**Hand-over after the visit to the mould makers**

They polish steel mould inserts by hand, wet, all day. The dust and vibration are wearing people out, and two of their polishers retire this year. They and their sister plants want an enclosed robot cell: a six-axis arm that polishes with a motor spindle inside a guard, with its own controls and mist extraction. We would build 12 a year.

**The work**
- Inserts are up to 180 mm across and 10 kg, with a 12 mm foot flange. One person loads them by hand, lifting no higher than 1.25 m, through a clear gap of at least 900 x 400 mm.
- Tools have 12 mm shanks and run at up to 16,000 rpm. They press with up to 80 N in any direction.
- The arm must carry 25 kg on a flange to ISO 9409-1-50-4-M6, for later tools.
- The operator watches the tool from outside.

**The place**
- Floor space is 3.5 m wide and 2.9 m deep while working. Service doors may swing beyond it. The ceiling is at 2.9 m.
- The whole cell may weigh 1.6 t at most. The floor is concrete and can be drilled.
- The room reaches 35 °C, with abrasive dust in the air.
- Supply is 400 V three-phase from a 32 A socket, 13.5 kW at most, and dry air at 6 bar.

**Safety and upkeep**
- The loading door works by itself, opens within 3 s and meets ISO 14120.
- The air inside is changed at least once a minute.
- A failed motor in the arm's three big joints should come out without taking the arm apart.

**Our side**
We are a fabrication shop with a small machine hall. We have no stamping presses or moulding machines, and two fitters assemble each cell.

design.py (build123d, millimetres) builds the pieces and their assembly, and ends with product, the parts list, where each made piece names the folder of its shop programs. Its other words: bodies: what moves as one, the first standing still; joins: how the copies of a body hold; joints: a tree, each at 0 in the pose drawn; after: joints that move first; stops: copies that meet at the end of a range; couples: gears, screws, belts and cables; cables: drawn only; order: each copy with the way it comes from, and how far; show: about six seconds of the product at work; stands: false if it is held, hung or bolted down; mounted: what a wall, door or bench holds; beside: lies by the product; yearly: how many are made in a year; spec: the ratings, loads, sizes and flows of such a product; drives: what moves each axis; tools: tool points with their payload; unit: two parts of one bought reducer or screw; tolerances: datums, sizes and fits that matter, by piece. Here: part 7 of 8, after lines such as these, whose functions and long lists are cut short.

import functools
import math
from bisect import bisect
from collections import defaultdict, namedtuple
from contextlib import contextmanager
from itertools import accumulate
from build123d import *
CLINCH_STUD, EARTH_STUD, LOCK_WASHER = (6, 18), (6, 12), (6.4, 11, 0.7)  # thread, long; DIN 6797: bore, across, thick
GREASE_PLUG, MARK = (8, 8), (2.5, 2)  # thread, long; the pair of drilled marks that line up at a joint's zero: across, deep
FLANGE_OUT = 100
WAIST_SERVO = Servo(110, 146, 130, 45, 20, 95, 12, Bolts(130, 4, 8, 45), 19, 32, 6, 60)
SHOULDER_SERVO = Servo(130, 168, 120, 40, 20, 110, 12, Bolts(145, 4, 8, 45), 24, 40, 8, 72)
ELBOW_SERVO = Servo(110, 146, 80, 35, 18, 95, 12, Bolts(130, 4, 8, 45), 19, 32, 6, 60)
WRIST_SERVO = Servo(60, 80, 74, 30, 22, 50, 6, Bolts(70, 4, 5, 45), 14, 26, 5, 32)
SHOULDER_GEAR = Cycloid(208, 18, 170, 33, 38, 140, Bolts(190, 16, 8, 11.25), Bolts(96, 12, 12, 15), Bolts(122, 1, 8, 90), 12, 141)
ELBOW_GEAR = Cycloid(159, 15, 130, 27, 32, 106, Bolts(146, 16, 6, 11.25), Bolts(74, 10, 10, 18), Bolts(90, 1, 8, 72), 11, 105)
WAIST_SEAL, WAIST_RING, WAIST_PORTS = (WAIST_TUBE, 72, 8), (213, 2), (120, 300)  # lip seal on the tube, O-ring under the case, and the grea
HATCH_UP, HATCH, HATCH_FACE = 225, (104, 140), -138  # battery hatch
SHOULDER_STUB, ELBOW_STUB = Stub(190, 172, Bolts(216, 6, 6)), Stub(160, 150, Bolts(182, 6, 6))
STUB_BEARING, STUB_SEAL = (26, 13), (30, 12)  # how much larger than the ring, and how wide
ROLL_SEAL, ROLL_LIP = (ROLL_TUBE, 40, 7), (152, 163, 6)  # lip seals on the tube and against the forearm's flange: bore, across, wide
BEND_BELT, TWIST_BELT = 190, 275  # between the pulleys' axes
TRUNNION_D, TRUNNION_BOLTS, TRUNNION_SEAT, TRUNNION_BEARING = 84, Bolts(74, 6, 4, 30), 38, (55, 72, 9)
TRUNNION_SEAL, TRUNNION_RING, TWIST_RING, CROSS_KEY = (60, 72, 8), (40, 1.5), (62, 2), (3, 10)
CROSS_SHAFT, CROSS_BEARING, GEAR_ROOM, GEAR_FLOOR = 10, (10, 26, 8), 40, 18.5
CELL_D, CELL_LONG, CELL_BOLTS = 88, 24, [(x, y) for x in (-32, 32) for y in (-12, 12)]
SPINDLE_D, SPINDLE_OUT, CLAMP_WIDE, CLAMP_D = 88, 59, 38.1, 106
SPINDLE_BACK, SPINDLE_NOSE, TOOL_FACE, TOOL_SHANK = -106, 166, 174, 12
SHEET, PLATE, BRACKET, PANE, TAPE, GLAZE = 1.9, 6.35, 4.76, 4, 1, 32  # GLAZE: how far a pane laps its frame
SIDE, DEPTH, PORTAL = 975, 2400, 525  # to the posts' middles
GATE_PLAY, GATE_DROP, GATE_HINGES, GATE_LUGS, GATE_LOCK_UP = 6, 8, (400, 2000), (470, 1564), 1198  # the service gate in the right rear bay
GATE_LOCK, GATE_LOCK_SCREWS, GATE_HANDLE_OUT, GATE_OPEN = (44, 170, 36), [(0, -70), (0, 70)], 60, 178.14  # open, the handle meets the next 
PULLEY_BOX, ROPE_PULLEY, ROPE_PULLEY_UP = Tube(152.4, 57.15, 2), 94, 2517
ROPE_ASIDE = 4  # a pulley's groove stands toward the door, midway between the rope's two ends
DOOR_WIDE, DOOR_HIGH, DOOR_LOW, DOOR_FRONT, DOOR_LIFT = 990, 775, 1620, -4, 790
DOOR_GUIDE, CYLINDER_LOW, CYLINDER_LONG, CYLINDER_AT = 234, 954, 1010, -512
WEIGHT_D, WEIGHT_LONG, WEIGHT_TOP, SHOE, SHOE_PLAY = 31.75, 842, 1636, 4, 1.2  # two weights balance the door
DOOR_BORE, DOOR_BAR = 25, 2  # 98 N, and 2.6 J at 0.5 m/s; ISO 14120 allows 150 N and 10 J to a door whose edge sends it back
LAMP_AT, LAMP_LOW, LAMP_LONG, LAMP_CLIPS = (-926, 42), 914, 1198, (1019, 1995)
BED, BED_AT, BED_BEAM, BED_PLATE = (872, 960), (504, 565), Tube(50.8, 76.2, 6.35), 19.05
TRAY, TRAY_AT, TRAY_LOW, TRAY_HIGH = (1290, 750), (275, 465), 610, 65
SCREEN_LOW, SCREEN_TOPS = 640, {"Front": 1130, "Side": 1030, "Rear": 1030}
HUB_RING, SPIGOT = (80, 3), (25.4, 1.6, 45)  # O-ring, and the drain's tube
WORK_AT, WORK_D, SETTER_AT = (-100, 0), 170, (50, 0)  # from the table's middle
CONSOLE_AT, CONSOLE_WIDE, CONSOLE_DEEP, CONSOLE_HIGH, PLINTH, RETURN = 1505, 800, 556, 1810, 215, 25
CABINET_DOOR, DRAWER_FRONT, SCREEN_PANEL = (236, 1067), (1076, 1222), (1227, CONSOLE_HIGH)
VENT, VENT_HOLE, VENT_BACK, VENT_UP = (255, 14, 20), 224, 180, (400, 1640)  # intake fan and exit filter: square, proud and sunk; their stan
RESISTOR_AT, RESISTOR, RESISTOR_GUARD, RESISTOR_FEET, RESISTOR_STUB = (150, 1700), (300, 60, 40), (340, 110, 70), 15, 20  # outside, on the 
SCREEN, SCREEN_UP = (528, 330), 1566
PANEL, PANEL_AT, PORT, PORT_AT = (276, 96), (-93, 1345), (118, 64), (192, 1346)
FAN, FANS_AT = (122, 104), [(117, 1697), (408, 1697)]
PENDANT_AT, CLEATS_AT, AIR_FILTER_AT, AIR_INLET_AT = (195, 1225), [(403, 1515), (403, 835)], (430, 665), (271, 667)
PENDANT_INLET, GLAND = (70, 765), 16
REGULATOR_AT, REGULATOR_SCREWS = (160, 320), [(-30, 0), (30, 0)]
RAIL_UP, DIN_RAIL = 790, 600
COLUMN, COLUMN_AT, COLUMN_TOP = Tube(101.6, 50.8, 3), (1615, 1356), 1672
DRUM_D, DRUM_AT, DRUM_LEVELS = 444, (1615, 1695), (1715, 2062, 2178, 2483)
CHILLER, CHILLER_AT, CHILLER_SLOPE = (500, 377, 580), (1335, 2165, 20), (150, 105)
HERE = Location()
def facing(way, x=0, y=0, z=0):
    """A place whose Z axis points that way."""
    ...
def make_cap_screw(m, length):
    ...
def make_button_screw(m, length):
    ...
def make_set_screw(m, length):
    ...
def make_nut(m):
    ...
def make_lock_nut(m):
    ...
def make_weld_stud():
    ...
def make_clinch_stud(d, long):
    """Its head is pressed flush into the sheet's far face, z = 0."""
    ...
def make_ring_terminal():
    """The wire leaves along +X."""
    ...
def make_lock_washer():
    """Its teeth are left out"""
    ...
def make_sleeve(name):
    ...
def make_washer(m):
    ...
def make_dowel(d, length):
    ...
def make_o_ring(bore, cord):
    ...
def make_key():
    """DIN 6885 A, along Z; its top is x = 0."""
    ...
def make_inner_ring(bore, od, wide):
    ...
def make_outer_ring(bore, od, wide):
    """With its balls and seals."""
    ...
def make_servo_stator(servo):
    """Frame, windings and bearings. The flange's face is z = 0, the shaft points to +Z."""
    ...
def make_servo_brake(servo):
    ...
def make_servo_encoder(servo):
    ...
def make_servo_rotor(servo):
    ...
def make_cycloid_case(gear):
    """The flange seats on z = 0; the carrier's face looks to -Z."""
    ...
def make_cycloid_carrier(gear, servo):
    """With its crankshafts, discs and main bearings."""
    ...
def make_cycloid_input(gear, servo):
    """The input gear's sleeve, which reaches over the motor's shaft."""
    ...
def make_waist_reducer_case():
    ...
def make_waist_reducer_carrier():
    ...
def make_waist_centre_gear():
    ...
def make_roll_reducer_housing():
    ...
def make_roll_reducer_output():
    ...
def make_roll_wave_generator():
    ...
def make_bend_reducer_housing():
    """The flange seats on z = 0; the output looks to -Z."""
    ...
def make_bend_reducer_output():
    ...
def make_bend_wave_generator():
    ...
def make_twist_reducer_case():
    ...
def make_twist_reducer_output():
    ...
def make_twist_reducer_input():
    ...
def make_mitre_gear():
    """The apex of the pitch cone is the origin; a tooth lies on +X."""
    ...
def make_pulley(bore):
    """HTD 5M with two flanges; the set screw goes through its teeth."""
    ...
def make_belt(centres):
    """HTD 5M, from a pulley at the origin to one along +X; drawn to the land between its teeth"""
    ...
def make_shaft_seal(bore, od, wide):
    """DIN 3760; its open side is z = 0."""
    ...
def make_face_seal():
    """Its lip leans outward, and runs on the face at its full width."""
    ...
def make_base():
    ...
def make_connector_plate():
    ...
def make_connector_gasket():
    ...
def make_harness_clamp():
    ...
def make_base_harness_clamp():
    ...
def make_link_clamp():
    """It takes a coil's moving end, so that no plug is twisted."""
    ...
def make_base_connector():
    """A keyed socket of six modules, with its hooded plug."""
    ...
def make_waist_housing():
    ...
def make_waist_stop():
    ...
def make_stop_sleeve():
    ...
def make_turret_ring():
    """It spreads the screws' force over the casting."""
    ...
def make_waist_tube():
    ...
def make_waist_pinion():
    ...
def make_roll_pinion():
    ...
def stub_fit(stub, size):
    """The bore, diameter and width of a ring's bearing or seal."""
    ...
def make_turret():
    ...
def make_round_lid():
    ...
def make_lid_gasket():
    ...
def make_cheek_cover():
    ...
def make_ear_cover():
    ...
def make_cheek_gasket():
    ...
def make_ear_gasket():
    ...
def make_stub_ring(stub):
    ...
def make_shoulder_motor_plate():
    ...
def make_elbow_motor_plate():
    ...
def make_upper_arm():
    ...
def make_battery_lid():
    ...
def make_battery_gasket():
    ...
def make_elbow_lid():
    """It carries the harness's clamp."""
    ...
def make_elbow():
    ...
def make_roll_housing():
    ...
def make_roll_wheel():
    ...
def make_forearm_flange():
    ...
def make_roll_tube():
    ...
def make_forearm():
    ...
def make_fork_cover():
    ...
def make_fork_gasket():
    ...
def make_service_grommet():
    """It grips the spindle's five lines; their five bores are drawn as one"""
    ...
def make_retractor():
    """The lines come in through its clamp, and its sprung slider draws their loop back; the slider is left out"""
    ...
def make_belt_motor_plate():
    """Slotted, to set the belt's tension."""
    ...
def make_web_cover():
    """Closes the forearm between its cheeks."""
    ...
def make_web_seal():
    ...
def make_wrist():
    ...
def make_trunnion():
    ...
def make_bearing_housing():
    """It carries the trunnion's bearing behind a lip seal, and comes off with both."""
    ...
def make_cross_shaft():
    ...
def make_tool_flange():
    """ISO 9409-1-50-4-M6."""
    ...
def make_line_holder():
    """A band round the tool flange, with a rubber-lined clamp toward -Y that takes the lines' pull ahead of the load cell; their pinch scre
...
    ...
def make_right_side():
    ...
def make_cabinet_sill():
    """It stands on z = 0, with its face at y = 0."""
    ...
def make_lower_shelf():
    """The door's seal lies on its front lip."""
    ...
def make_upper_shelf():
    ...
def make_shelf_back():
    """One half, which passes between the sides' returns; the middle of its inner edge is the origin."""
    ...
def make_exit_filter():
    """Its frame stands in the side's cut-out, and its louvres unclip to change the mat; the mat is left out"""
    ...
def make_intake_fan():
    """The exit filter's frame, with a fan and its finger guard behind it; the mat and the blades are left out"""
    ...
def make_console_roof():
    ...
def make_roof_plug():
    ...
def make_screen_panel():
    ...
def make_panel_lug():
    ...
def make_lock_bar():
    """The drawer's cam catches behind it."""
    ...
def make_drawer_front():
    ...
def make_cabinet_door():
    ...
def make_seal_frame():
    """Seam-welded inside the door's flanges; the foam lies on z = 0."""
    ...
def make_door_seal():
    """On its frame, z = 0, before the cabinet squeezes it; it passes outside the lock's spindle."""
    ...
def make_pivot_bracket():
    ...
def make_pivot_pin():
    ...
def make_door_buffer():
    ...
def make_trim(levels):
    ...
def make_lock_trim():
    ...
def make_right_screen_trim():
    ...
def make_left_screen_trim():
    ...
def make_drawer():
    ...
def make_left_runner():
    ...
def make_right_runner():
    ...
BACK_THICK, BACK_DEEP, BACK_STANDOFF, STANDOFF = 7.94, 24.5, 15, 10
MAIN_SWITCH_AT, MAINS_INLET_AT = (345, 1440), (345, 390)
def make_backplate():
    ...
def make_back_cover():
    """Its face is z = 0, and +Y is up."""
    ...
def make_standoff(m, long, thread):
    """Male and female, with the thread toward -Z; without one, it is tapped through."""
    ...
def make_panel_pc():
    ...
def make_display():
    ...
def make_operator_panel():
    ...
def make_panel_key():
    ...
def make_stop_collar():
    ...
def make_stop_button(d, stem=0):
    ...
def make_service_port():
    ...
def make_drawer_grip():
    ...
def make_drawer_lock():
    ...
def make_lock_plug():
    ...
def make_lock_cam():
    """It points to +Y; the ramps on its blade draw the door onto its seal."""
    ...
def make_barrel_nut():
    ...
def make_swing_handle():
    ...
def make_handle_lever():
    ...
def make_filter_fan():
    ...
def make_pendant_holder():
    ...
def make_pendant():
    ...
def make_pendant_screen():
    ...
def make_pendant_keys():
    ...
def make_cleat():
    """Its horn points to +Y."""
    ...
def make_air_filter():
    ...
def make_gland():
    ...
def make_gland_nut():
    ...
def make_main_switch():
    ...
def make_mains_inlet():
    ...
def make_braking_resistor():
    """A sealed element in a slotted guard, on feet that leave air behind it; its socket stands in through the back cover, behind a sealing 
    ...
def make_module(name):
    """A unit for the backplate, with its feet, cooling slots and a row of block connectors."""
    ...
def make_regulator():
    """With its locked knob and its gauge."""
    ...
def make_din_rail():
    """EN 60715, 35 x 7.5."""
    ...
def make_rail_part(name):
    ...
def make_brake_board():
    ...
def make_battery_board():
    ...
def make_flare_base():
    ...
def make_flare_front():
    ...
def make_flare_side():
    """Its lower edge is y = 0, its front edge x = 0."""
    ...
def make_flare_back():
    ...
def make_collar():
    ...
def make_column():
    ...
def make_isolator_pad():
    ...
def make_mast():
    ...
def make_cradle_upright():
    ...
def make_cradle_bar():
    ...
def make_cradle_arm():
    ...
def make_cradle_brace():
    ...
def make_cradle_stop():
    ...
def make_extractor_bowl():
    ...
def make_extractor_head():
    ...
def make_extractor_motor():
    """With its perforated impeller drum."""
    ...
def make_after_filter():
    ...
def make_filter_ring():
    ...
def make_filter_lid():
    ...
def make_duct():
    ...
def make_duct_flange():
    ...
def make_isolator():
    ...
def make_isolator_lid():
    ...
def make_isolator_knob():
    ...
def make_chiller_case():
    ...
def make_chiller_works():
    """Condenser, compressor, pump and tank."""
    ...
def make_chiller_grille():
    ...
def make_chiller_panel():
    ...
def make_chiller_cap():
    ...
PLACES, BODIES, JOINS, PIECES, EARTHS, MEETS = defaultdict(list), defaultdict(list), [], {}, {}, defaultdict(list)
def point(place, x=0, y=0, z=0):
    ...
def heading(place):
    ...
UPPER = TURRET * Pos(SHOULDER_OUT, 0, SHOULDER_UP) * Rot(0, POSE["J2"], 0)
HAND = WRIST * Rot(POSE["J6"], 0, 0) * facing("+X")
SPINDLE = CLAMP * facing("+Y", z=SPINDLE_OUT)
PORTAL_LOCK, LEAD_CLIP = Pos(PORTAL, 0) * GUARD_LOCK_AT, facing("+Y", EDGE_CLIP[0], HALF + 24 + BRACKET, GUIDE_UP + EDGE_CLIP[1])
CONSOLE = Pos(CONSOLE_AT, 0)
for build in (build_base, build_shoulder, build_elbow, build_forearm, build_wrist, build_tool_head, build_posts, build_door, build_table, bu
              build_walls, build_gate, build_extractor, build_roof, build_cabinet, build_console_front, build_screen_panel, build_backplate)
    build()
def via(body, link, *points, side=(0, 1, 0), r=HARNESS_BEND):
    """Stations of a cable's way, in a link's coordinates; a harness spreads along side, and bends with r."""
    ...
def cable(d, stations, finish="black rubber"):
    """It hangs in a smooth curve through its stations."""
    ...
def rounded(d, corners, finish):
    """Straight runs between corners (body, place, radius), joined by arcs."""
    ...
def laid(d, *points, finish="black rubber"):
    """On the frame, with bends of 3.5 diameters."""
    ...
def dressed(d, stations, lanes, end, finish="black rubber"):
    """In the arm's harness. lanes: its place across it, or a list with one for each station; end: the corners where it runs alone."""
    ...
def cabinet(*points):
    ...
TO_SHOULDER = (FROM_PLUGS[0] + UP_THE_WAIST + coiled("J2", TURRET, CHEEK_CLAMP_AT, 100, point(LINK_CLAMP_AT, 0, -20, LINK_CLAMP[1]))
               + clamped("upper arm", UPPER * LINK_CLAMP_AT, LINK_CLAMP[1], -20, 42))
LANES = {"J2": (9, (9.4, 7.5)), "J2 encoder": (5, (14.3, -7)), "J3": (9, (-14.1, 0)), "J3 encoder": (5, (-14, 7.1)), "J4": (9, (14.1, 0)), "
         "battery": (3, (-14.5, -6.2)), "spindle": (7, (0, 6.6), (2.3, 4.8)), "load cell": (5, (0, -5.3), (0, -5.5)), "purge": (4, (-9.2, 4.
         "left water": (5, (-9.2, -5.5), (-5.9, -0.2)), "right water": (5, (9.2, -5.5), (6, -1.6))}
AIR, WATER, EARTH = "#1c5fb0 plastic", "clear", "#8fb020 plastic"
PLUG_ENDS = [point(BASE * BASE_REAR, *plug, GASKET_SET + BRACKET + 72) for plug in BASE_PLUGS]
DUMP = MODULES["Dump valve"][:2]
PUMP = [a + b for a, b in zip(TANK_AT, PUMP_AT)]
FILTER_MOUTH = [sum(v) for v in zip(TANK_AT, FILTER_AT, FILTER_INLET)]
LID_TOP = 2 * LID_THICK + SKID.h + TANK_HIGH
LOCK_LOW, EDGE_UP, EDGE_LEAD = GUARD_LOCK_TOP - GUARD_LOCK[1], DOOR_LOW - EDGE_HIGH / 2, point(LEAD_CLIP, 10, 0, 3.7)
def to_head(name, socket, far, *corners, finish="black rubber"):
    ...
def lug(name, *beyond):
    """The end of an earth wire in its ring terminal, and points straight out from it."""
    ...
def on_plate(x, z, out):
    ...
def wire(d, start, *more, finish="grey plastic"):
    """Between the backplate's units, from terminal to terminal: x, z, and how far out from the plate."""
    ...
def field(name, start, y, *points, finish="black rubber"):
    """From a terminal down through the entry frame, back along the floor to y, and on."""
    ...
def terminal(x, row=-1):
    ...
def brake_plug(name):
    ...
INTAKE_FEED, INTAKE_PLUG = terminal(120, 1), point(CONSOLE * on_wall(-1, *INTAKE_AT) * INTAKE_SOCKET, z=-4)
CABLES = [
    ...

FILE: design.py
    dressed(LANES["battery"][0], TO_SHOULDER, LANES["battery"][1], via("upper arm", UPPER, (-70, 20, 245), (-80, 0, HATCH_UP - 38), (HATCH_FACE + STANDOFF + 8, 0, HATCH_UP - 38))),
    to_head("spindle", SPINDLE * facing("-Z", z=SPINDLE_BACK - 14), 26),
    to_head("load cell", HAND * facing("+X", CELL_D / 2, 0, FLANGE_OUT + CELL_LONG / 2), 30, (74, -45, 125)),
    to_head("purge", SPINDLE * facing("-X", -66, 0, SPINDLE_BACK + 12), 24, (-50, -74, 155), finish=AIR),
    *[to_head(f"{name} water", SPINDLE * Rot(0, 0, 20 * side) * facing("+X", 51, 0, CLAMP_WIDE / 2 + 24), 26, (20, -78 + 6 * side, 180 - 25 * side), (72, -50, 192 - 26 * side), finish=WATER)
      for name, side in SIDES.items()],
    field("servos", (-191, 374, 180), 1320, (560, 1320), (560, 1960), (PLUG_ENDS[0][0], 1960, PLUG_ENDS[0][2]), PLUG_ENDS[0]),
    field("spindle", (90, 419, 170), 1345, (585, 1345), (585, 1990), (PLUG_ENDS[1][0], 1990, PLUG_ENDS[1][2]), PLUG_ENDS[1]),
    field("purge", (REGULATOR_AT[0], 306, 40), 1355, (596, 1355), (596, 2005), (PLUG_ENDS[1][0] + 10, 2005, PLUG_ENDS[1][2]), (PLUG_ENDS[1][0] + 10, *PLUG_ENDS[1][1:]), finish=AIR),
    wire(9, (*MAINS_INLET_AT, 5), (325, 450, 100), (325, 1380, 100), (*MAIN_SWITCH_AT, 35)),
    wire(7, (MAINS_INLET_AT[0] + 11, MAINS_INLET_AT[1], 5), (350, 450, 80), (350, 700, 80), (240, 750, 110), terminal(240), finish=EARTH),  # earth and neutral
    wire(9, (MAIN_SWITCH_AT[0] - 10, MAIN_SWITCH_AT[1], 35), (-90, 1200, 100), (-90, 880, 100), (-240, RAIL_UP + 38, 49)),
    wire(9, (-240, RAIL_UP - 38, 49), (-100, 705, 150), (215, 705, 150), (270, 419, 80)),
    wire(9, (285, 419, 80), (230, 718, 140), (-30, 718, 140), (-160, RAIL_UP + 36, 63)),
    wire(7, (255, 419, 80), (222, 690, 120), terminal(222)),
    wire(5, terminal(80), (52, RAIL_UP - 46, 70)),
    wire(5, terminal(82, 1), (60, 880, 130), (-9, RAIL_UP + 46, 81)),
    wire(5, (-150, RAIL_UP + 36, 63), (-120, 860, 110), (-90, RAIL_UP + 36, 63)),
    wire(5, (9, RAIL_UP - 46, 81), (9, 720, 200), (-10, 374, 180)),
    wire(5, (0, RAIL_UP - 46, 81), (70, 720, 200), (118, 419, 170)),
    wire(5, (-130, 1344, 140), (100, 1100, 160), (140, 1000, 170), (160, 720, 200), (165, 419, 170)),
    wire(9, (-160, RAIL_UP - 36, 63), (-130, RAIL_UP, 130), (-100, RAIL_UP + 36, 63)),
    wire(9, (-100, RAIL_UP - 36, 63), (-120, 720, 215), (-250, 374, 180)),
    wire(7, (-90, RAIL_UP - 36, 63), (-60, 720, 200), (105, 419, 170)),
    wire(7, (155, 419, 170), (-60, 374, 180)),
    wire(6, (-130, 374, 180), (35, 720, 200), (45, 1000, 150), (*RESISTOR_AT, 3)),  # to the braking resistor, with its earth and its switch's pair
    wire(6, (-225, RAIL_UP - 38, 49), (-285, RAIL_UP, 84), (-285, 934, 60)),
    wire(5, (-220, 934, 60), (-20, 880, 80), (90, 870, 90), terminal(100, 1)),
    wire(5, (-155, 934, 60), (-290, 1344, 140)),
    wire(5, (-230, 1344, 140), (-310, 1000, 160), (-310, 720, 200), (-310, 374, 180)),
    wire(5, (-170, 1344, 140), brake_plug("commands")),
    wire(5, (0, RAIL_UP + 46, 81), brake_plug("supply")),
    *[wire(7, brake_plug(name), (x, 860, 140), (x, 720, 210), (x - 62, 374, 180)) for name, x in (("arm", 45), ("wrist", 60))],
    wire(5, (-9, RAIL_UP - 46, 81), (-145, RAIL_UP - 36, 63)),
    wire(5, (-110, 1344, 140), (220, 1050, 100), terminal(220, 1)),
    wire(4, terminal(255), (335, 700, 66), (335, 340, 70), (290, 309, 50)),
    wire(4, terminal(247), (322, 700, 66), (322, 380, 90), (REGULATOR_AT[0] + 16, 334, 40)),
    laid(5, on_plate(9, RAIL_UP + 46, 81), *cabinet((9, 420, RAIL_UP + 46), (9, 420, PANEL_AT[1]), (PANEL_AT[0] + 100, 120, PANEL_AT[1]), (PANEL_AT[0] + 100, 32, PANEL_AT[1]))),
    laid(6, *cabinet((-215, 416, 1344), (-215, 340, 1344), (-100, 140, SCREEN_UP), (-100, 47, SCREEN_UP))),
    laid(5, *cabinet((-190, 416, 1344), (-190, 340, 1344), (PORT_AT[0], 90, PORT_AT[1]), (PORT_AT[0], 2, PORT_AT[1]))),
    *[laid(3, on_plate(*terminal(x, 1)), *cabinet((x, 440, RAIL_UP + 24), (300, 430, 1400), (340, y, z), (WALL - 30, y, z))) for x, (y, z) in zip((240, 255), FANS_AT)],
    laid(5, on_plate(*INTAKE_FEED), on_plate(*INTAKE_FEED[:2], CONSOLE_DEEP - VENT_BACK), (*INTAKE_PLUG[:2], INTAKE_FEED[1]), INTAKE_PLUG),
    cable(8, via("frame", CONSOLE, (180, 524, RAIL_UP + 24), (200, 400, 850), (340, 90, PENDANT_INLET[1]), (WALL - 25, *PENDANT_INLET), (WALL - 10, *PENDANT_INLET), (WALL + 5, *PENDANT_INLET), (WALL + 18, *PENDANT_INLET), (WALL + 28, 74, 765), (WALL + 36, 130, 772), (WALL + 22, 380, 812),
                 (WALL + 22, 420, 830), (WALL + 22, 424, 900), (WALL + 22, 424, 1490), (WALL + 22, 403, 1530), (WALL + 22, 382, 1490), (WALL + 22, 380, 900), (WALL + 36, 403, 818), (WALL + 36, 424, 900),
                 (WALL + 36, 424, 1490), (WALL + 36, 403, 1530), (WALL + 36, 378, 1490), (WALL + 36, 350, 1150), (WALL + 38, 290, 940), (WALL + 42, 200, 880), (WALL + 45, 155, 940), (WALL + 45, 155, 1018)), finish="#2c2c2b rubber"),
    laid(8, *cabinet((WALL + 65, 366, AIR_FILTER_AT[1]), (WALL + 65, *AIR_INLET_AT), (320, *AIR_INLET_AT), (DUMP[0] - 14, 420, DUMP[1]), (DUMP[0] - 14, 516, DUMP[1])), finish=AIR),
    wire(6, (DUMP[0] + 14, DUMP[1], 40), (REGULATOR_AT[0] - 14, 310, 40), finish=AIR),
    wire(4, (DUMP[0] + 14, DUMP[1] + 18, 40), (200, 350, 80), (320, 309, 50), finish=AIR),
    wire(4, (18, RAIL_UP - 46, 81), (52, 720, 190), (52, 340, 110), (DUMP[0], DUMP[1] - 11, 50)),
    wire(6, (REGULATOR_AT[0] + 14, 310, 40), (240, 310, 95), (305, 309, 50), finish=AIR),
    field("door down", (265, 309, 50), 1058, (55, 1058), (55, 62), (55, 62, 150), (CYLINDER_AT + 40, 62, 150), (CYLINDER_AT, 72, 300), (CYLINDER_AT, 72, 860), (CYLINDER_AT, 50, 900), (CYLINDER_AT, 50, CYLINDER_LOW), finish=AIR),
    field("door up", (277, 309, 50), 1066, (47, 1066), (47, 70), (47, 70, 140), (CYLINDER_AT + 30, 70, 140), (CYLINDER_AT - 10, 72, 300), (CYLINDER_AT - 10, 90, 1950), (CYLINDER_AT - 10, 65.4, 1950), finish=AIR),
    field("guard lock", terminal(90), 1074, (39, 1074), (39, 45), (39, 45, 125), (PORTAL - 12, 40, 125), (PORTAL - 12, 40, LOCK_LOW)),
    rounded(5, [(body, at, 18) for body, at, *_ in via("door", HERE, (420, DOOR_BACK, EDGE_UP), (420, EDGE_LEAD[1], EDGE_UP), (420, EDGE_LEAD[1], EDGE_LEAD[2] + 50))
                + via("door", LEAD_CLIP, (10, -50, 3.7), (10, 30, 3.7)) + via("frame", HERE, (490, 76, LOCK_LOW - 60), (PORTAL, 56, LOCK_LOW - 60), (PORTAL, 56, LOCK_LOW))], "black rubber"),  # it hangs in a loop when the door is shut
    laid(5, (PORTAL + 12, 40, LOCK_LOW), (PORTAL + 12, 40, 125), (SIDE - 37, 45, 125), (SIDE - 37, DEPTH - 100, 125), (SIDE - 37, DEPTH - 60, 60), (SIDE - 37, DEPTH + 44, 60),
         (SIDE, DEPTH + 44, 60), (SIDE, DEPTH + 44, GATE_LOCK_UP - GATE_LOCK[1] / 2)),  # on to the gate's lock
    field("lamp", terminal(110), 1082, (31, 1082), (31, 54), (31, 54, 128), (LAMP_AT[0], 54, 128), (*LAMP_AT, 600), (*LAMP_AT, LAMP_LOW)),
    field("setter", terminal(130), 1090, (TRAY_FEEDS[1][0], 1090), (TRAY_FEEDS[1][0], 1090, 130), (*TRAY_FEEDS[1], 130), (*TRAY_FEEDS[1], 680), (TABLE_AT[0] + SETTER_AT[0] + 17, TABLE_AT[1] + 5, 680)),
    field("pump", (42, RAIL_UP - 46, 70), 1100, (20, 1100), (20, PUMP[1]), (20, PUMP[1], LID_TOP + 90), (PUMP[0] + 50, PUMP[1], LID_TOP + 90)),
    field("dresser", terminal(170), 1366, (606, 1366), (606, 2020), (-350, 2020), (-350, DRESSER_AT[1], 100), (-350, DRESSER_AT[1], 795), (DRESSER_AT[0] + 35, DRESSER_AT[1], 795)),
    field("chiller", terminal(190), 1850, (1280, 1900), (1280, 2050), (1280, 2050, 100), (CHILLER_AT[0], 2050, 100)),
    field("extractor", terminal(205), 1310, (1555, 1310), (1555, 1310, 310), (1555, 1345, 400), (1555, 1345, 1200), (1555, 1305, 1280), (COLUMN_AT[0], 1305, 1340), (COLUMN_AT[0], 1305, 1404)),
    field("guard", terminal(138), 1046, (lug("guard")[0][0], 1046), *lug("guard", 20)[::-1], finish=EARTH),
    field("table", terminal(146), 1112, (lug("table")[0][0], 1112), (lug("table")[0][0], 1112, 130), *lug("table", 40)[::-1], finish=EARTH),
    field("arm", terminal(154), 1380, (640, 1380), (640, lug("arm")[0][1]), *lug("arm", 40)[::-1], finish=EARTH),
    field("extractor stand", terminal(162), COLUMN_AT[1], (1380, COLUMN_AT[1]), (1380, COLUMN_AT[1], 60), *lug("extractor stand", 40)[::-1], finish=EARTH),
    laid(5, *lug("console", 30), on_plate(*terminal(228, 1)[:2], 120), on_plate(*terminal(228, 1)), finish=EARTH),
    laid(5, *lug("screen panel", 40), *cabinet((220, 60, 1345), (215, 425, 1345), (215, 425, 1180)), on_plate(*terminal(208, 1)[:2], 120), on_plate(*terminal(208, 1)), finish=EARTH),
    laid(5, *lug("back cover"), point(EARTHS["back cover"][1], 91, 0, 2.8), finish=EARTH),
    cable(5, via("cabinet door", HERE, *lug("cabinet door", 20)) + via("frame", CONSOLE, (245, 15, 940), (280, 40, 840), (340, 60, 860), (330, 200, 930), (196, 420, RAIL_UP + 28), (196, 490, RAIL_UP + 25), (196, 524, RAIL_UP + 25)), finish=EARTH),
    laid(9, (COLUMN_AT[0], 1305, 1632), (COLUMN_AT[0], 1305, 1690), (1560, 1380, 1690), (1560, 1462, 1690), (1560, 1462, 1870), (1567, 1478, 1900)),
    *[laid(8, (CHILLER_AT[0] - 18, CHILLER_AT[1] + y, CHILLER_AT[2] + 200), (1240, CHILLER_AT[1] + y, CHILLER_AT[2] + 200), (1240, CHILLER_AT[1] + y, 5), (PLUG_ENDS[1][0] + 0.6 * y, 2130 + y / 6, 5),
           (PLUG_ENDS[1][0] + 0.6 * y, 1900, PLUG_ENDS[1][2]), (PLUG_ENDS[1][0] + 0.6 * y, PLUG_ENDS[1][1] - 14, PLUG_ENDS[1][2]), finish=WATER) for y in (-60, 60)],
    laid(12, (*PUMP, LID_TOP + 112), (*PUMP, 480), (*TRAY_FEEDS[0], 500), (*TRAY_FEEDS[0], TRAY_LOW + SHEET - 30), finish=AIR),  # coolant, to the nozzle
    laid(32, (*TRAY_DRAIN, TRAY_LOW + SHEET - SPIGOT[2]), (*TRAY_DRAIN, 500), (*FILTER_MOUTH, 470), (*FILTER_MOUTH, LID_TOP + FILTER_SIZE[2])),  # and back
    laid(12, *[point(Pos(*DRUM_AT) * Rot(0, 0, turn), DRUM_D / 2 + out, 0, z) for turn, out, z in ((25, 6, DRUM_LEVELS[1] - 60), (25, 12, 1950), (60, 30, 1900), (100, 30, 1860), (150, 30, 1800))],
         (1060, 1560, 1650), (1060, 1560, 7), (1060, 1400, 7), (640, 1230, 7), (70, 1130, 30), (70, 1130, 480), (FILTER_MOUTH[0] + 40, FILTER_MOUTH[1] + 40, 480),
         (FILTER_MOUTH[0] + 40, FILTER_MOUTH[1] + 40, LID_TOP + FILTER_SIZE[2] - 5), finish=WATER),  # the extractor's drain

    *[cable(3, via("door", HERE, (side * ROPE_OUT, DOOR_MIDDLE, DOOR_LOW + DOOR_HIGH + 48), (side * ROPE_OUT, DOOR_MIDDLE, DOOR_LOW + DOOR_HIGH + 55))
            + via("frame", HERE, *[(side * (PORTAL - ROPE_PULLEY / 2 * (1 + math.cos(k * math.pi / 6))), BOX_Y + ROPE_ASIDE, ROPE_PULLEY_UP + ROPE_PULLEY / 2 * math.sin(k * math.pi / 6)) for k in range(7)], (side * PORTAL, BOX_Y + ROPE_ASIDE, ROPE_PULLEY_UP - 12))
            + via(f"{name} weight", HERE, (side * PORTAL, 0, WEIGHT_TOP + SHOE + 36), (side * PORTAL, 0, WEIGHT_TOP + SHOE + 29)), finish="steel") for name, side in SIDES.items()],
]


def hinge(name, parent, body, place, **more):
    return {"name": name, "type": "hinge", "on": parent, "moves": body, "at": point(place), "axis": heading(place), **more}


def copies_of(*names):
    return [f"{name}-{k + 1}" for name in names for k in range(len(PLACES[name]))]


MOTORS = {"J1": ("Waist servo stator-1", "Waist servo rotor-1", 700, 1900, 205), "J2": ("Shoulder servo stator-1", "Shoulder servo rotor-1", 1000, 2500, 205),
          "J3": ("Elbow servo stator-1", "Elbow servo rotor-1", 412, 1030, 260), "J4": ("Wrist servo stator-1", "Wrist servo rotor-1", 65, 190, 415),
          "J5": ("Wrist servo stator-2", "Wrist servo rotor-2", 63, 137, 415), "J6": ("Wrist servo stator-3", "Wrist servo rotor-3", 33, 85, 880)}  # rated and peak N m, degrees a second
DOOR_PUSH = int(DOOR_BAR / 10 * math.pi * DOOR_BORE ** 2 / 4)
CYCLE = [  # seconds, J1 to J6, turns of the spindle; the door is shut and locked
    (0.5, (3.3, 1.6, -8.5, -72.1, -0.7, -17.9), 0),
    (0.5, (3.3, 4.3, -3, -57.7, 1.1, -34.4), 1),  # down to the dome
    (0.7, (-0.8, 5.9, -3.7, -53.1, 5.3, -23.3), 3),  # polishing passes
    (0.6, (3.3, 4.3, -3, -57.7, 1.1, -34.4), 5),
    (0.7, (7.9, 4.6, -3.8, -73, -3.2, -34.6), 7),
    (0.7, (5.6, -25, -5, -20, 19, -45), 8),  # clear of the screens
    (1.0, (-105.5, -49.8, 18.4, 37, 27.4, -123), 9),  # over to the dresser
    (0.5, (-105.5, -41.8, 36.4, 37, 9.4, -123), 11),
    (0.4, (-105.5, -49.8, 18.4, 37, 27.4, -123), 12),
    (1.0, (5.6, -25, -5, -20, 19, -45), 12),
    (0.5, (0, 0, 0, 0, 0, 0), 12),
]


def placed(name, piece):
    return [place * piece for place in PLACES[name]]


if __name__ == "__main__":
    assembly = Compound(children=[
        *placed("Floor plate", make_floor_plate()),  # Floor plate
        *placed("Weld stud", make_weld_stud()),  # Weld stud
        *placed("Ring terminal", make_ring_terminal()),  # Ring terminal
        *placed("Lock washer", make_lock_washer()),  # Lock washer
        *placed("Nut M6", make_nut(6)),  # Nut M6
        *placed("Base", make_base()),  # Base
        *placed("Cap screw M16x50, thread lock", make_cap_screw(16, 50)),  # Cap screw M16x50, thread lock
        *placed("Dowel 8x30", make_dowel(8, 30)),  # Dowel 8x30
        *placed("Waist housing", make_waist_housing()),  # Waist housing
        *placed("Waist tube", make_waist_tube()),  # Waist tube
        *placed("O-ring 100x2", make_o_ring(100, 2)),  # O-ring 100x2
        *placed("Waist servo stator", make_servo_stator(WAIST_SERVO)),  # Waist servo stator
        *placed("Waist servo brake", make_servo_brake(WAIST_SERVO)),  # Waist servo brake
        *placed("Waist servo encoder", make_servo_encoder(WAIST_SERVO)),  # Waist servo encoder
        *placed("Waist servo rotor", make_servo_rotor(WAIST_SERVO)),  # Waist servo rotor
        *placed("Waist pinion", make_waist_pinion()),  # Waist pinion
        *placed("Set screw M5x6, thread lock", make_set_screw(5, 6)),  # Set screw M5x6, thread lock
        *placed("Cap screw M8x25, thread lock", make_cap_screw(8, 25)),  # Cap screw M8x25, thread lock
        *placed("Grease plug", make_set_screw(*GREASE_PLUG)),  # Grease plug
        *placed("Cap screw M10x40, thread lock", make_cap_screw(10, 40)),  # Cap screw M10x40, thread lock
        *placed("O-ring 213x2", make_o_ring(213, 2)),  # O-ring 213x2
        *placed("Waist reducer case", make_waist_reducer_case()),  # Waist reducer case
        *placed("Waist reducer carrier", make_waist_reducer_carrier()),  # Waist reducer carrier
        *placed("Waist centre gear", make_waist_centre_gear()),  # Waist centre gear
        *placed("Cap screw M8x35, thread lock", make_cap_screw(8, 35)),  # Cap screw M8x35, thread lock
        *placed("Waist stop", make_waist_stop()),  # Waist stop
        *placed("Stop sleeve", make_stop_sleeve()),  # Stop sleeve
        *placed("Waist seal", make_shaft_seal(*WAIST_SEAL)),  # Waist seal
        *placed("Connector gasket", make_connector_gasket()),  # Connector gasket
        *placed("Connector plate", make_connector_plate()),  # Connector plate
        *placed("Base harness clamp", make_base_harness_clamp()),  # Base harness clamp
        *placed("Button screw M5x12, thread lock", make_button_screw(5, 12)),  # Button screw M5x12, thread lock
        *placed("Cap screw M6x16, thread lock", make_cap_screw(6, 16)),  # Cap screw M6x16, thread lock
        *placed("Base connector", make_base_connector()),  # Base connector
        *placed("Button screw M4x8, thread lock", make_button_screw(4, 8)),  # Button screw M4x8, thread lock
        *placed("Turret", make_turret()),  # Turret
        *placed("Turret ring", make_turret_ring()),  # Turret ring
        *placed("Cap screw M12x50, thread lock", make_cap_screw(12, 50)),  # Cap screw M12x50, thread lock
        *placed("Lid gasket", make_lid_gasket()),  # Lid gasket
        *placed("Round lid", make_round_lid()),  # Round lid
        *placed("Upper arm", make_upper_arm()),  # Upper arm
        *placed("Shoulder bearing inner ring", make_inner_ring(*stub_fit(SHOULDER_STUB, STUB_BEARING))),  # Shoulder bearing inner ring
        *placed("Shoulder bearing outer ring", make_outer_ring(*stub_fit(SHOULDER_STUB, STUB_BEARING))),  # Shoulder bearing outer ring
        *placed("Shoulder seal", make_shaft_seal(*stub_fit(SHOULDER_STUB, STUB_SEAL))),  # Shoulder seal
        *placed("Shoulder motor plate", make_shoulder_motor_plate()),  # Shoulder motor plate
        *placed("Cap screw M8x20, thread lock", make_cap_screw(8, 20)),  # Cap screw M8x20, thread lock
        *placed("Link clamp", make_link_clamp()),  # Link clamp
        *placed("Cap screw M6x35, thread lock", make_cap_screw(6, 35)),  # Cap screw M6x35, thread lock
        *placed("Battery gasket", make_battery_gasket()),  # Battery gasket
        *placed("Battery lid", make_battery_lid()),  # Battery lid
        *placed("Board standoff", make_standoff(3, STANDOFF, 6)),  # Board standoff
        *placed("Battery board", make_battery_board()),  # Battery board
        *placed("Button screw M3x6, thread lock", make_button_screw(3, 6)),  # Button screw M3x6, thread lock
        *placed("Button screw M5x10, thread lock", make_button_screw(5, 10)),  # Button screw M5x10, thread lock
        *placed("Shoulder reducer case", make_cycloid_case(SHOULDER_GEAR)),  # Shoulder reducer case
        *placed("Shoulder reducer carrier", make_cycloid_carrier(SHOULDER_GEAR, SHOULDER_SERVO)),  # Shoulder reducer carrier
        *placed("Shoulder reducer input", make_cycloid_input(SHOULDER_GEAR, SHOULDER_SERVO)),  # Shoulder reducer input
        *placed("O-ring 48x2", make_o_ring(48, 2)),  # O-ring 48x2
        *placed("Shoulder stub ring", make_stub_ring(SHOULDER_STUB)),  # Shoulder stub ring
        *placed("Cap screw M6x20, thread lock", make_cap_screw(6, 20)),  # Cap screw M6x20, thread lock
        *placed("Cap screw M12x65, thread lock", make_cap_screw(12, 65)),  # Cap screw M12x65, thread lock
        *placed("O-ring 120x1.5", make_o_ring(120, 1.5)),  # O-ring 120x1.5
        *placed("Shoulder servo stator", make_servo_stator(SHOULDER_SERVO)),  # Shoulder servo stator
        *placed("Shoulder servo brake", make_servo_brake(SHOULDER_SERVO)),  # Shoulder servo brake
        *placed("Shoulder servo encoder", make_servo_encoder(SHOULDER_SERVO)),  # Shoulder servo encoder
        *placed("Shoulder servo rotor", make_servo_rotor(SHOULDER_SERVO)),  # Shoulder servo rotor
        *placed("Cap screw M6x30, thread lock", make_cap_screw(6, 30)),  # Cap screw M6x30, thread lock
        *placed("Harness clamp", make_harness_clamp()),  # Harness clamp
        *placed("Cap screw M5x16, thread lock", make_cap_screw(5, 16)),  # Cap screw M5x16, thread lock
        *placed("Cheek gasket", make_cheek_gasket()),  # Cheek gasket
        *placed("Cheek cover", make_cheek_cover()),  # Cheek cover
        *placed("Elbow", make_elbow()),  # Elbow
        *placed("Elbow bearing inner ring", make_inner_ring(*stub_fit(ELBOW_STUB, STUB_BEARING))),  # Elbow bearing inner ring
        *placed("Elbow bearing outer ring", make_outer_ring(*stub_fit(ELBOW_STUB, STUB_BEARING))),  # Elbow bearing outer ring
        *placed("Elbow seal", make_shaft_seal(*stub_fit(ELBOW_STUB, STUB_SEAL))),  # Elbow seal
        *placed("Elbow motor plate", make_elbow_motor_plate()),  # Elbow motor plate
        *placed("Roll housing", make_roll_housing()),  # Roll housing
        *placed("Roll seal", make_shaft_seal(*ROLL_SEAL)),  # Roll seal
        *placed("O-ring 53x1.5", make_o_ring(53, 1.5)),  # O-ring 53x1.5
        *placed("Wrist servo stator", make_servo_stator(WRIST_SERVO)),  # Wrist servo stator
        *placed("Wrist servo brake", make_servo_brake(WRIST_SERVO)),  # Wrist servo brake
        *placed("Wrist servo encoder", make_servo_encoder(WRIST_SERVO)),  # Wrist servo encoder
        *placed("Wrist servo rotor", make_servo_rotor(WRIST_SERVO)),  # Wrist servo rotor
        *placed("Roll pinion", make_roll_pinion()),  # Roll pinion
        *placed("Roll reducer housing", make_roll_reducer_housing()),  # Roll reducer housing
        *placed("Roll reducer output", make_roll_reducer_output()),  # Roll reducer output
        *placed("Roll wave generator", make_roll_wave_generator()),  # Roll wave generator
        *placed("Roll wheel", make_roll_wheel()),  # Roll wheel
        *placed("Cap screw M4x16, thread lock", make_cap_screw(4, 16)),  # Cap screw M4x16, thread lock
        *placed("Cap screw M5x20, thread lock", make_cap_screw(5, 20)),  # Cap screw M5x20, thread lock
        *placed("Face seal", make_face_seal()),  # Face seal
        *placed("Elbow lid", make_elbow_lid()),  # Elbow lid
        *placed("Button screw M6x12, thread lock", make_button_screw(6, 12)),  # Button screw M6x12, thread lock
        *placed("Elbow reducer case", make_cycloid_case(ELBOW_GEAR)),  # Elbow reducer case
        *placed("Elbow reducer carrier", make_cycloid_carrier(ELBOW_GEAR, ELBOW_SERVO)),  # Elbow reducer carrier
        *placed("Elbow reducer input", make_cycloid_input(ELBOW_GEAR, ELBOW_SERVO)),  # Elbow reducer input
        *placed("Elbow stub ring", make_stub_ring(ELBOW_STUB)),  # Elbow stub ring
        *placed("Cap screw M10x60, thread lock", make_cap_screw(10, 60)),  # Cap screw M10x60, thread lock
        *placed("Elbow servo stator", make_servo_stator(ELBOW_SERVO)),  # Elbow servo stator
        *placed("Elbow servo brake", make_servo_brake(ELBOW_SERVO)),  # Elbow servo brake
        *placed("Elbow servo encoder", make_servo_encoder(ELBOW_SERVO)),  # Elbow servo encoder
        *placed("Elbow servo rotor", make_servo_rotor(ELBOW_SERVO)),  # Elbow servo rotor
        *placed("Ear gasket", make_ear_gasket()),  # Ear gasket
        *placed("Ear cover", make_ear_cover()),  # Ear cover
        *placed("Dowel 6x16", make_dowel(6, 16)),  # Dowel 6x16
        *placed("Forearm", make_forearm()),  # Forearm
        *placed("Service grommet", make_service_grommet()),  # Service grommet
        *placed("Forearm flange", make_forearm_flange()),  # Forearm flange
        *placed("Roll tube", make_roll_tube()),  # Roll tube
        *placed("Belt motor plate", make_belt_motor_plate()),  # Belt motor plate
        *placed("Cap screw M5x14, thread lock", make_cap_screw(5, 14)),  # Cap screw M5x14, thread lock
        *placed("Keyed pulley", make_pulley(WRIST_SERVO.shaft)),  # Keyed pulley
        *placed("Set screw M4x6, thread lock", make_set_screw(4, 6)),  # Set screw M4x6, thread lock
        *placed("Web seal", make_web_seal()),  # Web seal
        *placed("Web cover", make_web_cover()),  # Web cover
        *placed("Retractor", make_retractor()),  # Retractor
        *placed("Cap screw M5x25, thread lock", make_cap_screw(5, 25)),  # Cap screw M5x25, thread lock
        *placed("Wrist", make_wrist()),  # Wrist
        *placed("Bend reducer housing", make_bend_reducer_housing()),  # Bend reducer housing
        *placed("Bend reducer output", make_bend_reducer_output()),  # Bend reducer output
        *placed("Bend wave generator", make_bend_wave_generator()),  # Bend wave generator
        *placed("O-ring 40x1.5", make_o_ring(40, 1.5)),  # O-ring 40x1.5
        *placed("Trunnion", make_trunnion()),  # Trunnion
        *placed("Cross bearing inner ring", make_inner_ring(*CROSS_BEARING)),  # Cross bearing inner ring
        *placed("Cross bearing outer ring", make_outer_ring(*CROSS_BEARING)),  # Cross bearing outer ring
        *placed("Cross shaft", make_cross_shaft()),  # Cross shaft
        *placed("Key", make_key()),  # Key
        *placed("Mitre gear", make_mitre_gear()),  # Mitre gear
        *placed("Cap screw M4x10, thread lock", make_cap_screw(4, 10)),  # Cap screw M4x10, thread lock
        *placed("Bearing housing", make_bearing_housing()),  # Bearing housing
        *placed("Trunnion seal", make_shaft_seal(*TRUNNION_SEAL)),  # Trunnion seal
        *placed("Trunnion bearing inner ring", make_inner_ring(*TRUNNION_BEARING)),  # Trunnion bearing inner ring
        *placed("Trunnion bearing outer ring", make_outer_ring(*TRUNNION_BEARING)),  # Trunnion bearing outer ring
        *placed("O-ring 62x2", make_o_ring(62, 2)),  # O-ring 62x2
        *placed("Twist reducer case", make_twist_reducer_case()),  # Twist reducer case
        *placed("Twist reducer output", make_twist_reducer_output()),  # Twist reducer output
        *placed("Twist reducer input", make_twist_reducer_input()),  # Twist reducer input
        *placed("Cross pulley", make_pulley(CROSS_SHAFT)),  # Cross pulley
        *placed("Bend belt", make_belt(BEND_BELT)),  # Bend belt
        *placed("Fork gasket", make_fork_gasket()),  # Fork gasket
        *placed("Fork cover", make_fork_cover()),  # Fork cover
        *placed("Cap screw M4x12, thread lock", make_cap_screw(4, 12)),  # Cap screw M4x12, thread lock
        *placed("Twist belt", make_belt(TWIST_BELT)),  # Twist belt
        *placed("Tool flange", make_tool_flange()),  # Tool flange
        *placed("Line holder", make_line_holder()),  # Line holder
        *placed("Load cell", make_load_cell()),  # Load cell
        *placed("Head plate", make_head_plate()),  # Head plate
        *placed("Spindle clamp", make_spindle_clamp()),  # Spindle clamp
        *placed("Spindle body", make_spindle_body()),  # Spindle body
        *placed("Spindle shaft", make_spindle_shaft()),  # Spindle shaft
        *placed("Spindle jacket", make_spindle_jacket()),  # Spindle jacket
        *placed("Collet", make_collet()),  # Collet
        *placed("Disc tool", make_disc_tool()),  # Disc tool
        *placed("Corner post", make_corner_post()),  # Corner post
        *placed("Post foot", make_post_foot()),  # Post foot
        *placed("Frame lug", make_frame_lug()),  # Frame lug
        *placed("Lock post", make_lock_post()),  # Lock post
        *placed("Middle post", make_middle_post()),  # Middle post
        *placed("Hinge post", make_hinge_post()),  # Hinge post
        *placed("Left portal post", make_left_portal_post()),  # Left portal post
        *placed("Right portal post", make_right_portal_post()),  # Right portal post
        *placed("Sill", make_sill()),  # Sill
        *placed("Upper panel", make_upper_panel()),  # Upper panel
        *placed("Washer M5", make_washer(5)),  # Washer M5
        *placed("Lower panel", make_lower_panel()),  # Lower panel
        *placed("Guard lock", make_guard_lock()),  # Guard lock
        *placed("Lock bolt", make_lock_bolt()),  # Lock bolt
        *placed("Cylinder barrel", make_cylinder_barrel()),  # Cylinder barrel
        *placed("Cylinder carriage", make_cylinder_carriage()),  # Cylinder carriage
        *placed("Guide rail", make_guide_rail()),  # Guide rail
        *placed("Guide block", make_guide_block()),  # Guide block
        *placed("Door stile", make_door_stile()),  # Door stile
        *placed("Door rail", make_door_rail()),  # Door rail
        *placed("Carriage plate", make_carriage_plate()),  # Carriage plate
        *placed("Guide bracket", make_guide_bracket()),  # Guide bracket
        *placed("Lock pad", make_lock_pad()),  # Lock pad
        *placed("Rope pad", make_rope_pad()),  # Rope pad
        *placed("Door tape", make_tape("Door")),  # Door tape
        *placed("Door pane", make_pane("Door")),  # Door pane
        *placed("Pane screw", make_pane_screw()),  # Pane screw
        *placed("Nut M10", make_nut(10)),  # Nut M10
        *placed("Rope stud", make_rope_stud()),  # Rope stud
        *placed("Door coupling", make_door_coupling()),  # Door coupling
        *placed("Lead clip", make_lead_clip()),  # Lead clip
        *placed("Button screw M4x8", make_button_screw(4, 8)),  # Button screw M4x8
        *placed("Door handle", make_door_handle()),  # Door handle
        *placed("Door edge", make_door_edge()),  # Door edge
        *placed("Lock target", make_lock_target()),  # Lock target
        *placed("Counterweight", make_counterweight()),  # Counterweight
        *placed("Weight shoe", make_weight_shoe()),  # Weight shoe
        *placed("Rope eye", make_rope_eye()),  # Rope eye
        *placed("Washer M8", make_washer(8)),  # Washer M8
        *placed("Header", make_header()),  # Header
        *placed("Left pulley box", make_left_pulley_box()),  # Left pulley box
        *placed("Box cap", make_box_cap()),  # Box cap
        *placed("Pulley axle", make_pulley_axle()),  # Pulley axle
        *placed("Rope pulley", make_rope_pulley()),  # Rope pulley
        *placed("Right pulley box", make_right_pulley_box()),  # Right pulley box
        *placed("Washer M6", make_washer(6)),  # Washer M6
        *placed("Bed side", make_bed_beam(BED[1])),  # Bed side
        *placed("Bed end", make_bed_beam(BED[0])),  # Bed end
        *placed("Bed plate", make_bed_plate()),  # Bed plate
        *placed("Table leg", make_table_leg()),  # Table leg
        *placed("Bearer", make_bearer()),  # Bearer
        *placed("Table beam", make_table_beam()),  # Table beam
        *placed("Tray", make_tray()),  # Tray
        *placed("Tray end", make_tray_end()),  # Tray end
        *placed("Drain spigot", make_drain_spigot()),  # Drain spigot
        *placed("Hose clip", make_hose_clip()),  # Hose clip
        *placed("Coolant nozzle", make_coolant_nozzle()),  # Coolant nozzle
        *placed("Gland", make_gland()),  # Gland
        *placed("Gland nut", make_gland_nut()),  # Gland nut
        *placed("Hub ring", make_o_ring(*HUB_RING)),  # Hub ring
        *placed("Table hub", make_table_hub()),  # Table hub
        *placed("Table", make_table()),  # Table
        *placed("Cap screw M10x20, thread lock", make_cap_screw(10, 20)),  # Cap screw M10x20, thread lock
        *placed("Workpiece", make_workpiece()),  # Workpiece
        *placed("Toe clamp", make_toe_clamp()),  # Toe clamp
        *placed("Tool setter", make_tool_setter()),  # Tool setter
        *placed("Side screen", make_screen(TRAY[1], SCREEN_TOPS["Side"])),  # Side screen
        *placed("Button screw M5x25", make_button_screw(5, 25)),  # Button screw M5x25
        *placed("Screen sleeve", make_sleeve("Screen sleeve")),  # Screen sleeve
        *placed("Screen strip", make_screen_strip()),  # Screen strip
        *placed("Lock nut M5", make_lock_nut(5)),  # Lock nut M5
        *placed("Rear screen", make_screen(TRAY[0], SCREEN_TOPS["Rear"])),  # Rear screen
        *placed("Front screen", make_screen(TRAY[0], SCREEN_TOPS["Front"])),  # Front screen
        *placed("Tank track", make_tank_track()),  # Tank track
        *placed("Tank guide", make_tank_guide()),  # Tank guide
        *placed("Tank", make_tank()),  # Tank
        *placed("Skid", make_skid()),  # Skid
        *placed("Tank front", make_tank_front()),  # Tank front
        *placed("Tank back", make_tank_back()),  # Tank back
        *placed("Drain valve", make_drain_valve()),  # Drain valve
        *placed("Tank lid", make_tank_lid()),  # Tank lid
        *placed("Coolant filter", make_coolant_filter()),  # Coolant filter
        *placed("Coolant pump", make_coolant_pump()),  # Coolant pump
        *placed("Tank hatch", make_tank_hatch()),  # Tank hatch
        *placed("Filler cap", make_filler_cap()),  # Filler cap
        *placed("Stand foot", make_post_foot()),  # Stand foot
        *placed("Stand leg", make_stand_leg()),  # Stand leg
        *placed("Stand rail", make_stand_rail(STAND_SPAN[1])),  # Stand rail
        *placed("Stand tie", make_stand_rail(STAND_SPAN[0])),  # Stand tie
        *placed("Stand brace", make_stand_brace()),  # Stand brace
        *placed("Stand top", make_stand_top()),  # Stand top
        *placed("Tool rack", make_tool_rack()),  # Tool rack
        *placed("Bonnet tool", make_tool("Bonnet")),  # Bonnet tool
        *placed("Teardrop tool", make_tool("Teardrop")),  # Teardrop tool
        *placed("Drum tool", make_tool("Drum")),  # Drum tool
        *placed("Cap tool", make_tool("Cap")),  # Cap tool
        *placed("Dresser", make_dresser()),  # Dresser
        *placed("Stile", make_stile()),  # Stile
        *placed("Front rail", make_rail("Front")),  # Front rail
        *placed("Mirrored stile", make_mirrored_stile()),  # Mirrored stile
        *placed("Front tape", make_tape("Front")),  # Front tape
        *placed("Front pane", make_pane("Front")),  # Front pane
        *placed("Lamp clip", make_lamp_clip()),  # Lamp clip
        *placed("Cap screw M6x8, thread lock", make_cap_screw(6, 8)),  # Cap screw M6x8, thread lock
        *placed("Right rail", make_rail("Right")),  # Right rail
        *placed("Right tape", make_tape("Right")),  # Right tape
        *placed("Right pane", make_pane("Right")),  # Right pane
        *placed("Duct pane", make_duct_pane()),  # Duct pane
        *placed("Rear rail", make_rail("Rear")),  # Rear rail
        *placed("Rear tape", make_tape("Rear")),  # Rear tape
        *placed("Rear pane", make_pane("Rear")),  # Rear pane
        *placed("Left rear rail", make_rail("Left rear")),  # Left rear rail
        *placed("Left rear tape", make_tape("Left rear")),  # Left rear tape
        *placed("Left rear pane", make_pane("Left rear")),  # Left rear pane
        *placed("Left front rail", make_rail("Left front")),  # Left front rail
        *placed("Left front tape", make_tape("Left front")),  # Left front tape
        *placed("Left front pane", make_pane("Left front")),  # Left front pane
        *placed("Lamp", make_lamp()),  # Lamp
        *placed("Gate stile", make_gate_stile()),  # Gate stile
        *placed("Gate rail", make_rail("Gate")),  # Gate rail
        *placed("Gate pad", make_isolator_pad()),  # Gate pad
        *placed("Fixed leaf", make_fixed_leaf()),  # Fixed leaf
        *placed("Moving leaf", make_moving_leaf()),  # Moving leaf
        *placed("Gate tape", make_tape("Gate")),  # Gate tape
        *placed("Gate pane", make_pane("Gate")),  # Gate pane
        *placed("Stop buffer", make_door_buffer()),  # Stop buffer
        *placed("Gate lock", make_gate_lock()),  # Gate lock
        *placed("Gate handle", make_gate_handle()),  # Gate handle

        *placed("Flare base", make_flare_base()),  # Flare base
        *placed("Collar", make_collar()),  # Collar
        *placed("Column", make_column()),  # Column
        *placed("Isolator pad", make_isolator_pad()),  # Isolator pad
        *placed("Flare front", make_flare_front()),  # Flare front
        *placed("Flare side", make_flare_side()),  # Flare side
        *placed("Flare back", make_flare_back()),  # Flare back
        *placed("Mast", make_mast()),  # Mast
        *placed("Cradle bar", make_cradle_bar()),  # Cradle bar
        *placed("Cradle upright", make_cradle_upright()),  # Cradle upright
        *placed("Cradle arm", make_cradle_arm()),  # Cradle arm
        *placed("Cradle brace", make_cradle_brace()),  # Cradle brace
        *placed("Cradle stop", make_cradle_stop()),  # Cradle stop
        *placed("Extractor bowl", make_extractor_bowl()),  # Extractor bowl
        *placed("Extractor head", make_extractor_head()),  # Extractor head
        *placed("Extractor motor", make_extractor_motor()),  # Extractor motor
        *placed("Filter ring", make_filter_ring()),  # Filter ring
        *placed("After filter", make_after_filter()),  # After filter
        *placed("Filter lid", make_filter_lid()),  # Filter lid
        *placed("Cap screw M6x45, thread lock", make_cap_screw(6, 45)),  # Cap screw M6x45, thread lock
        *placed("Cradle sleeve", make_sleeve("Cradle sleeve")),  # Cradle sleeve
        *placed("Lock nut M6", make_lock_nut(6)),  # Lock nut M6
        *placed("Duct plate", make_duct_plate()),  # Duct plate
        *placed("Duct", make_duct()),  # Duct
        *placed("Duct flange", make_duct_flange()),  # Duct flange
        *placed("Button screw M6x20", make_button_screw(6, 20)),  # Button screw M6x20
        *placed("Isolator", make_isolator()),  # Isolator
        *placed("Isolator lid", make_isolator_lid()),  # Isolator lid
        *placed("Isolator knob", make_isolator_knob()),  # Isolator knob
        *placed("Button screw M5x12", make_button_screw(5, 12)),  # Button screw M5x12
        *placed("Chiller case", make_chiller_case()),  # Chiller case
        *placed("Chiller works", make_chiller_works()),  # Chiller works
        *placed("Chiller grille", make_chiller_grille()),  # Chiller grille
        *placed("Chiller panel", make_chiller_panel()),  # Chiller panel
        *placed("Chiller cap", make_chiller_cap()),  # Chiller cap
        *placed("Roof beam", make_roof_beam()),  # Roof beam
        *placed("Roof bar", make_roof_bar()),  # Roof bar
        *placed("Roof tape", make_tape("Roof")),  # Roof tape
        *placed("Roof pane", make_pane("Roof")),  # Roof pane
        *placed("Roof sleeve", make_sleeve("Roof sleeve")),  # Roof sleeve
        *placed("Plinth", make_plinth()),  # Plinth
        *placed("Clinch stud", make_clinch_stud(*CLINCH_STUD)),  # Clinch stud
        *placed("Chassis", make_chassis()),  # Chassis
        *placed("Entry frame", make_entry_frame()),  # Entry frame
        *placed("Left side", make_left_side()),  # Left side
        *placed("Left runner", make_left_runner()),  # Left runner
        *placed("Lock bar", make_lock_bar()),  # Lock bar
        *placed("Lower shelf", make_lower_shelf()),  # Lower shelf
        *placed("Upper shelf", make_upper_shelf()),  # Upper shelf
        *placed("Right side", make_right_side()),  # Right side
        *placed("Right runner", make_right_runner()),  # Right runner
        *placed("Cabinet sill", make_cabinet_sill()),  # Cabinet sill
        *placed("Console roof", make_console_roof()),  # Console roof
        *placed("Pivot bracket", make_pivot_bracket()),  # Pivot bracket
        *placed("Castor", make_castor()),  # Castor
        *placed("Intake fan", make_intake_fan()),  # Intake fan
        *placed("Roof plug", make_roof_plug()),  # Roof plug
        *placed("Exit filter", make_exit_filter()),  # Exit filter
        *placed("Filter fan", make_filter_fan()),  # Filter fan
        *placed("Cleat", make_cleat()),  # Cleat
        *placed("Air filter", make_air_filter()),  # Air filter
        *placed("Pendant holder", make_pendant_holder()),  # Pendant holder
        *placed("Pendant", make_pendant()),  # Pendant
        *placed("Pendant screen", make_pendant_screen()),  # Pendant screen
        *placed("Pendant keys", make_pendant_keys()),  # Pendant keys
        *placed("Pendant stop button", make_stop_button(32)),  # Pendant stop button
        *placed("Cabinet door", make_cabinet_door()),  # Cabinet door
        *placed("Seal frame", make_seal_frame()),  # Seal frame
        *placed("Door trim", make_trim(CABINET_DOOR)),  # Door trim
        *placed("Lock trim", make_lock_trim()),  # Lock trim
        *placed("Swing handle", make_swing_handle()),  # Swing handle
        *placed("Handle lever", make_handle_lever()),  # Handle lever
        *placed("Door seal", make_door_seal()),  # Door seal
        *placed("Pivot pin", make_pivot_pin()),  # Pivot pin
        *placed("Lock cam", make_lock_cam()),  # Lock cam
        *placed("Drawer front", make_drawer_front()),  # Drawer front
        *placed("Drawer", make_drawer()),  # Drawer
        *placed("Drawer trim", make_trim(DRAWER_FRONT)),  # Drawer trim
        *placed("Drawer grip", make_drawer_grip()),  # Drawer grip
        *placed("Drawer lock", make_drawer_lock()),  # Drawer lock
        *placed("Lock plug", make_lock_plug()),  # Lock plug
        *placed("Barrel nut", make_barrel_nut()),  # Barrel nut
        *placed("Screen panel", make_screen_panel()),  # Screen panel
        *placed("Panel lug", make_panel_lug()),  # Panel lug
        *placed("Earth stud", make_clinch_stud(*EARTH_STUD)),  # Earth stud
        *placed("Left screen trim", make_left_screen_trim()),  # Left screen trim
        *placed("Right screen trim", make_right_screen_trim()),  # Right screen trim
        *placed("Panel PC", make_panel_pc()),  # Panel PC
        *placed("Display", make_display()),  # Display
        *placed("Operator panel", make_operator_panel()),  # Operator panel
        *placed("Blue key", make_panel_key()),  # Blue key
        *placed("Green key", make_panel_key()),  # Green key
        *placed("Red key", make_panel_key()),  # Red key
        *placed("White key", make_panel_key()),  # White key
        *placed("Stop collar", make_stop_collar()),  # Stop collar
        *placed("Stop button", make_stop_button(42, 16)),  # Stop button
        *placed("Service port", make_service_port()),  # Service port
        *placed("Shelf back", make_shelf_back()),  # Shelf back
        *placed("Backplate", make_backplate()),  # Backplate
        *placed("Servo amplifier", make_module("Servo amplifier")),  # Servo amplifier
        *placed("Spindle inverter", make_module("Spindle inverter")),  # Spindle inverter
        *placed("Line filter", make_module("Line filter")),  # Line filter
        *placed("Controller", make_module("Controller")),  # Controller
        *placed("Power supply", make_module("Power supply")),  # Power supply
        *placed("Door valve", make_module("Door valve")),  # Door valve
        *placed("Dump valve", make_module("Dump valve")),  # Dump valve
        *placed("Door regulator", make_regulator()),  # Door regulator
        *placed("DIN rail", make_din_rail()),  # DIN rail
        *placed("Breaker", make_rail_part("Breaker")),  # Breaker
        *placed("Contactor", make_rail_part("Contactor")),  # Contactor
        *placed("Safety relay", make_rail_part("Safety relay")),  # Safety relay
        *placed("Pump starter", make_rail_part("Pump starter")),  # Pump starter
        *placed("Terminal strip", make_rail_part("Terminal strip")),  # Terminal strip
        *placed("Brake board", make_brake_board()),  # Brake board
        *placed("Cover standoff", make_standoff(6, BACK_STANDOFF, 0)),  # Cover standoff
        *placed("Back cover", make_back_cover()),  # Back cover
        *placed("Main switch", make_main_switch()),  # Main switch
        *placed("Mains inlet", make_mains_inlet()),  # Mains inlet
        *placed("Braking resistor", make_braking_resistor()),  # Braking resistor
    ])

product = {
    "name": "Enclosed robotic polishing cell with a six-axis industrial robot arm",
    "yearly": 12,
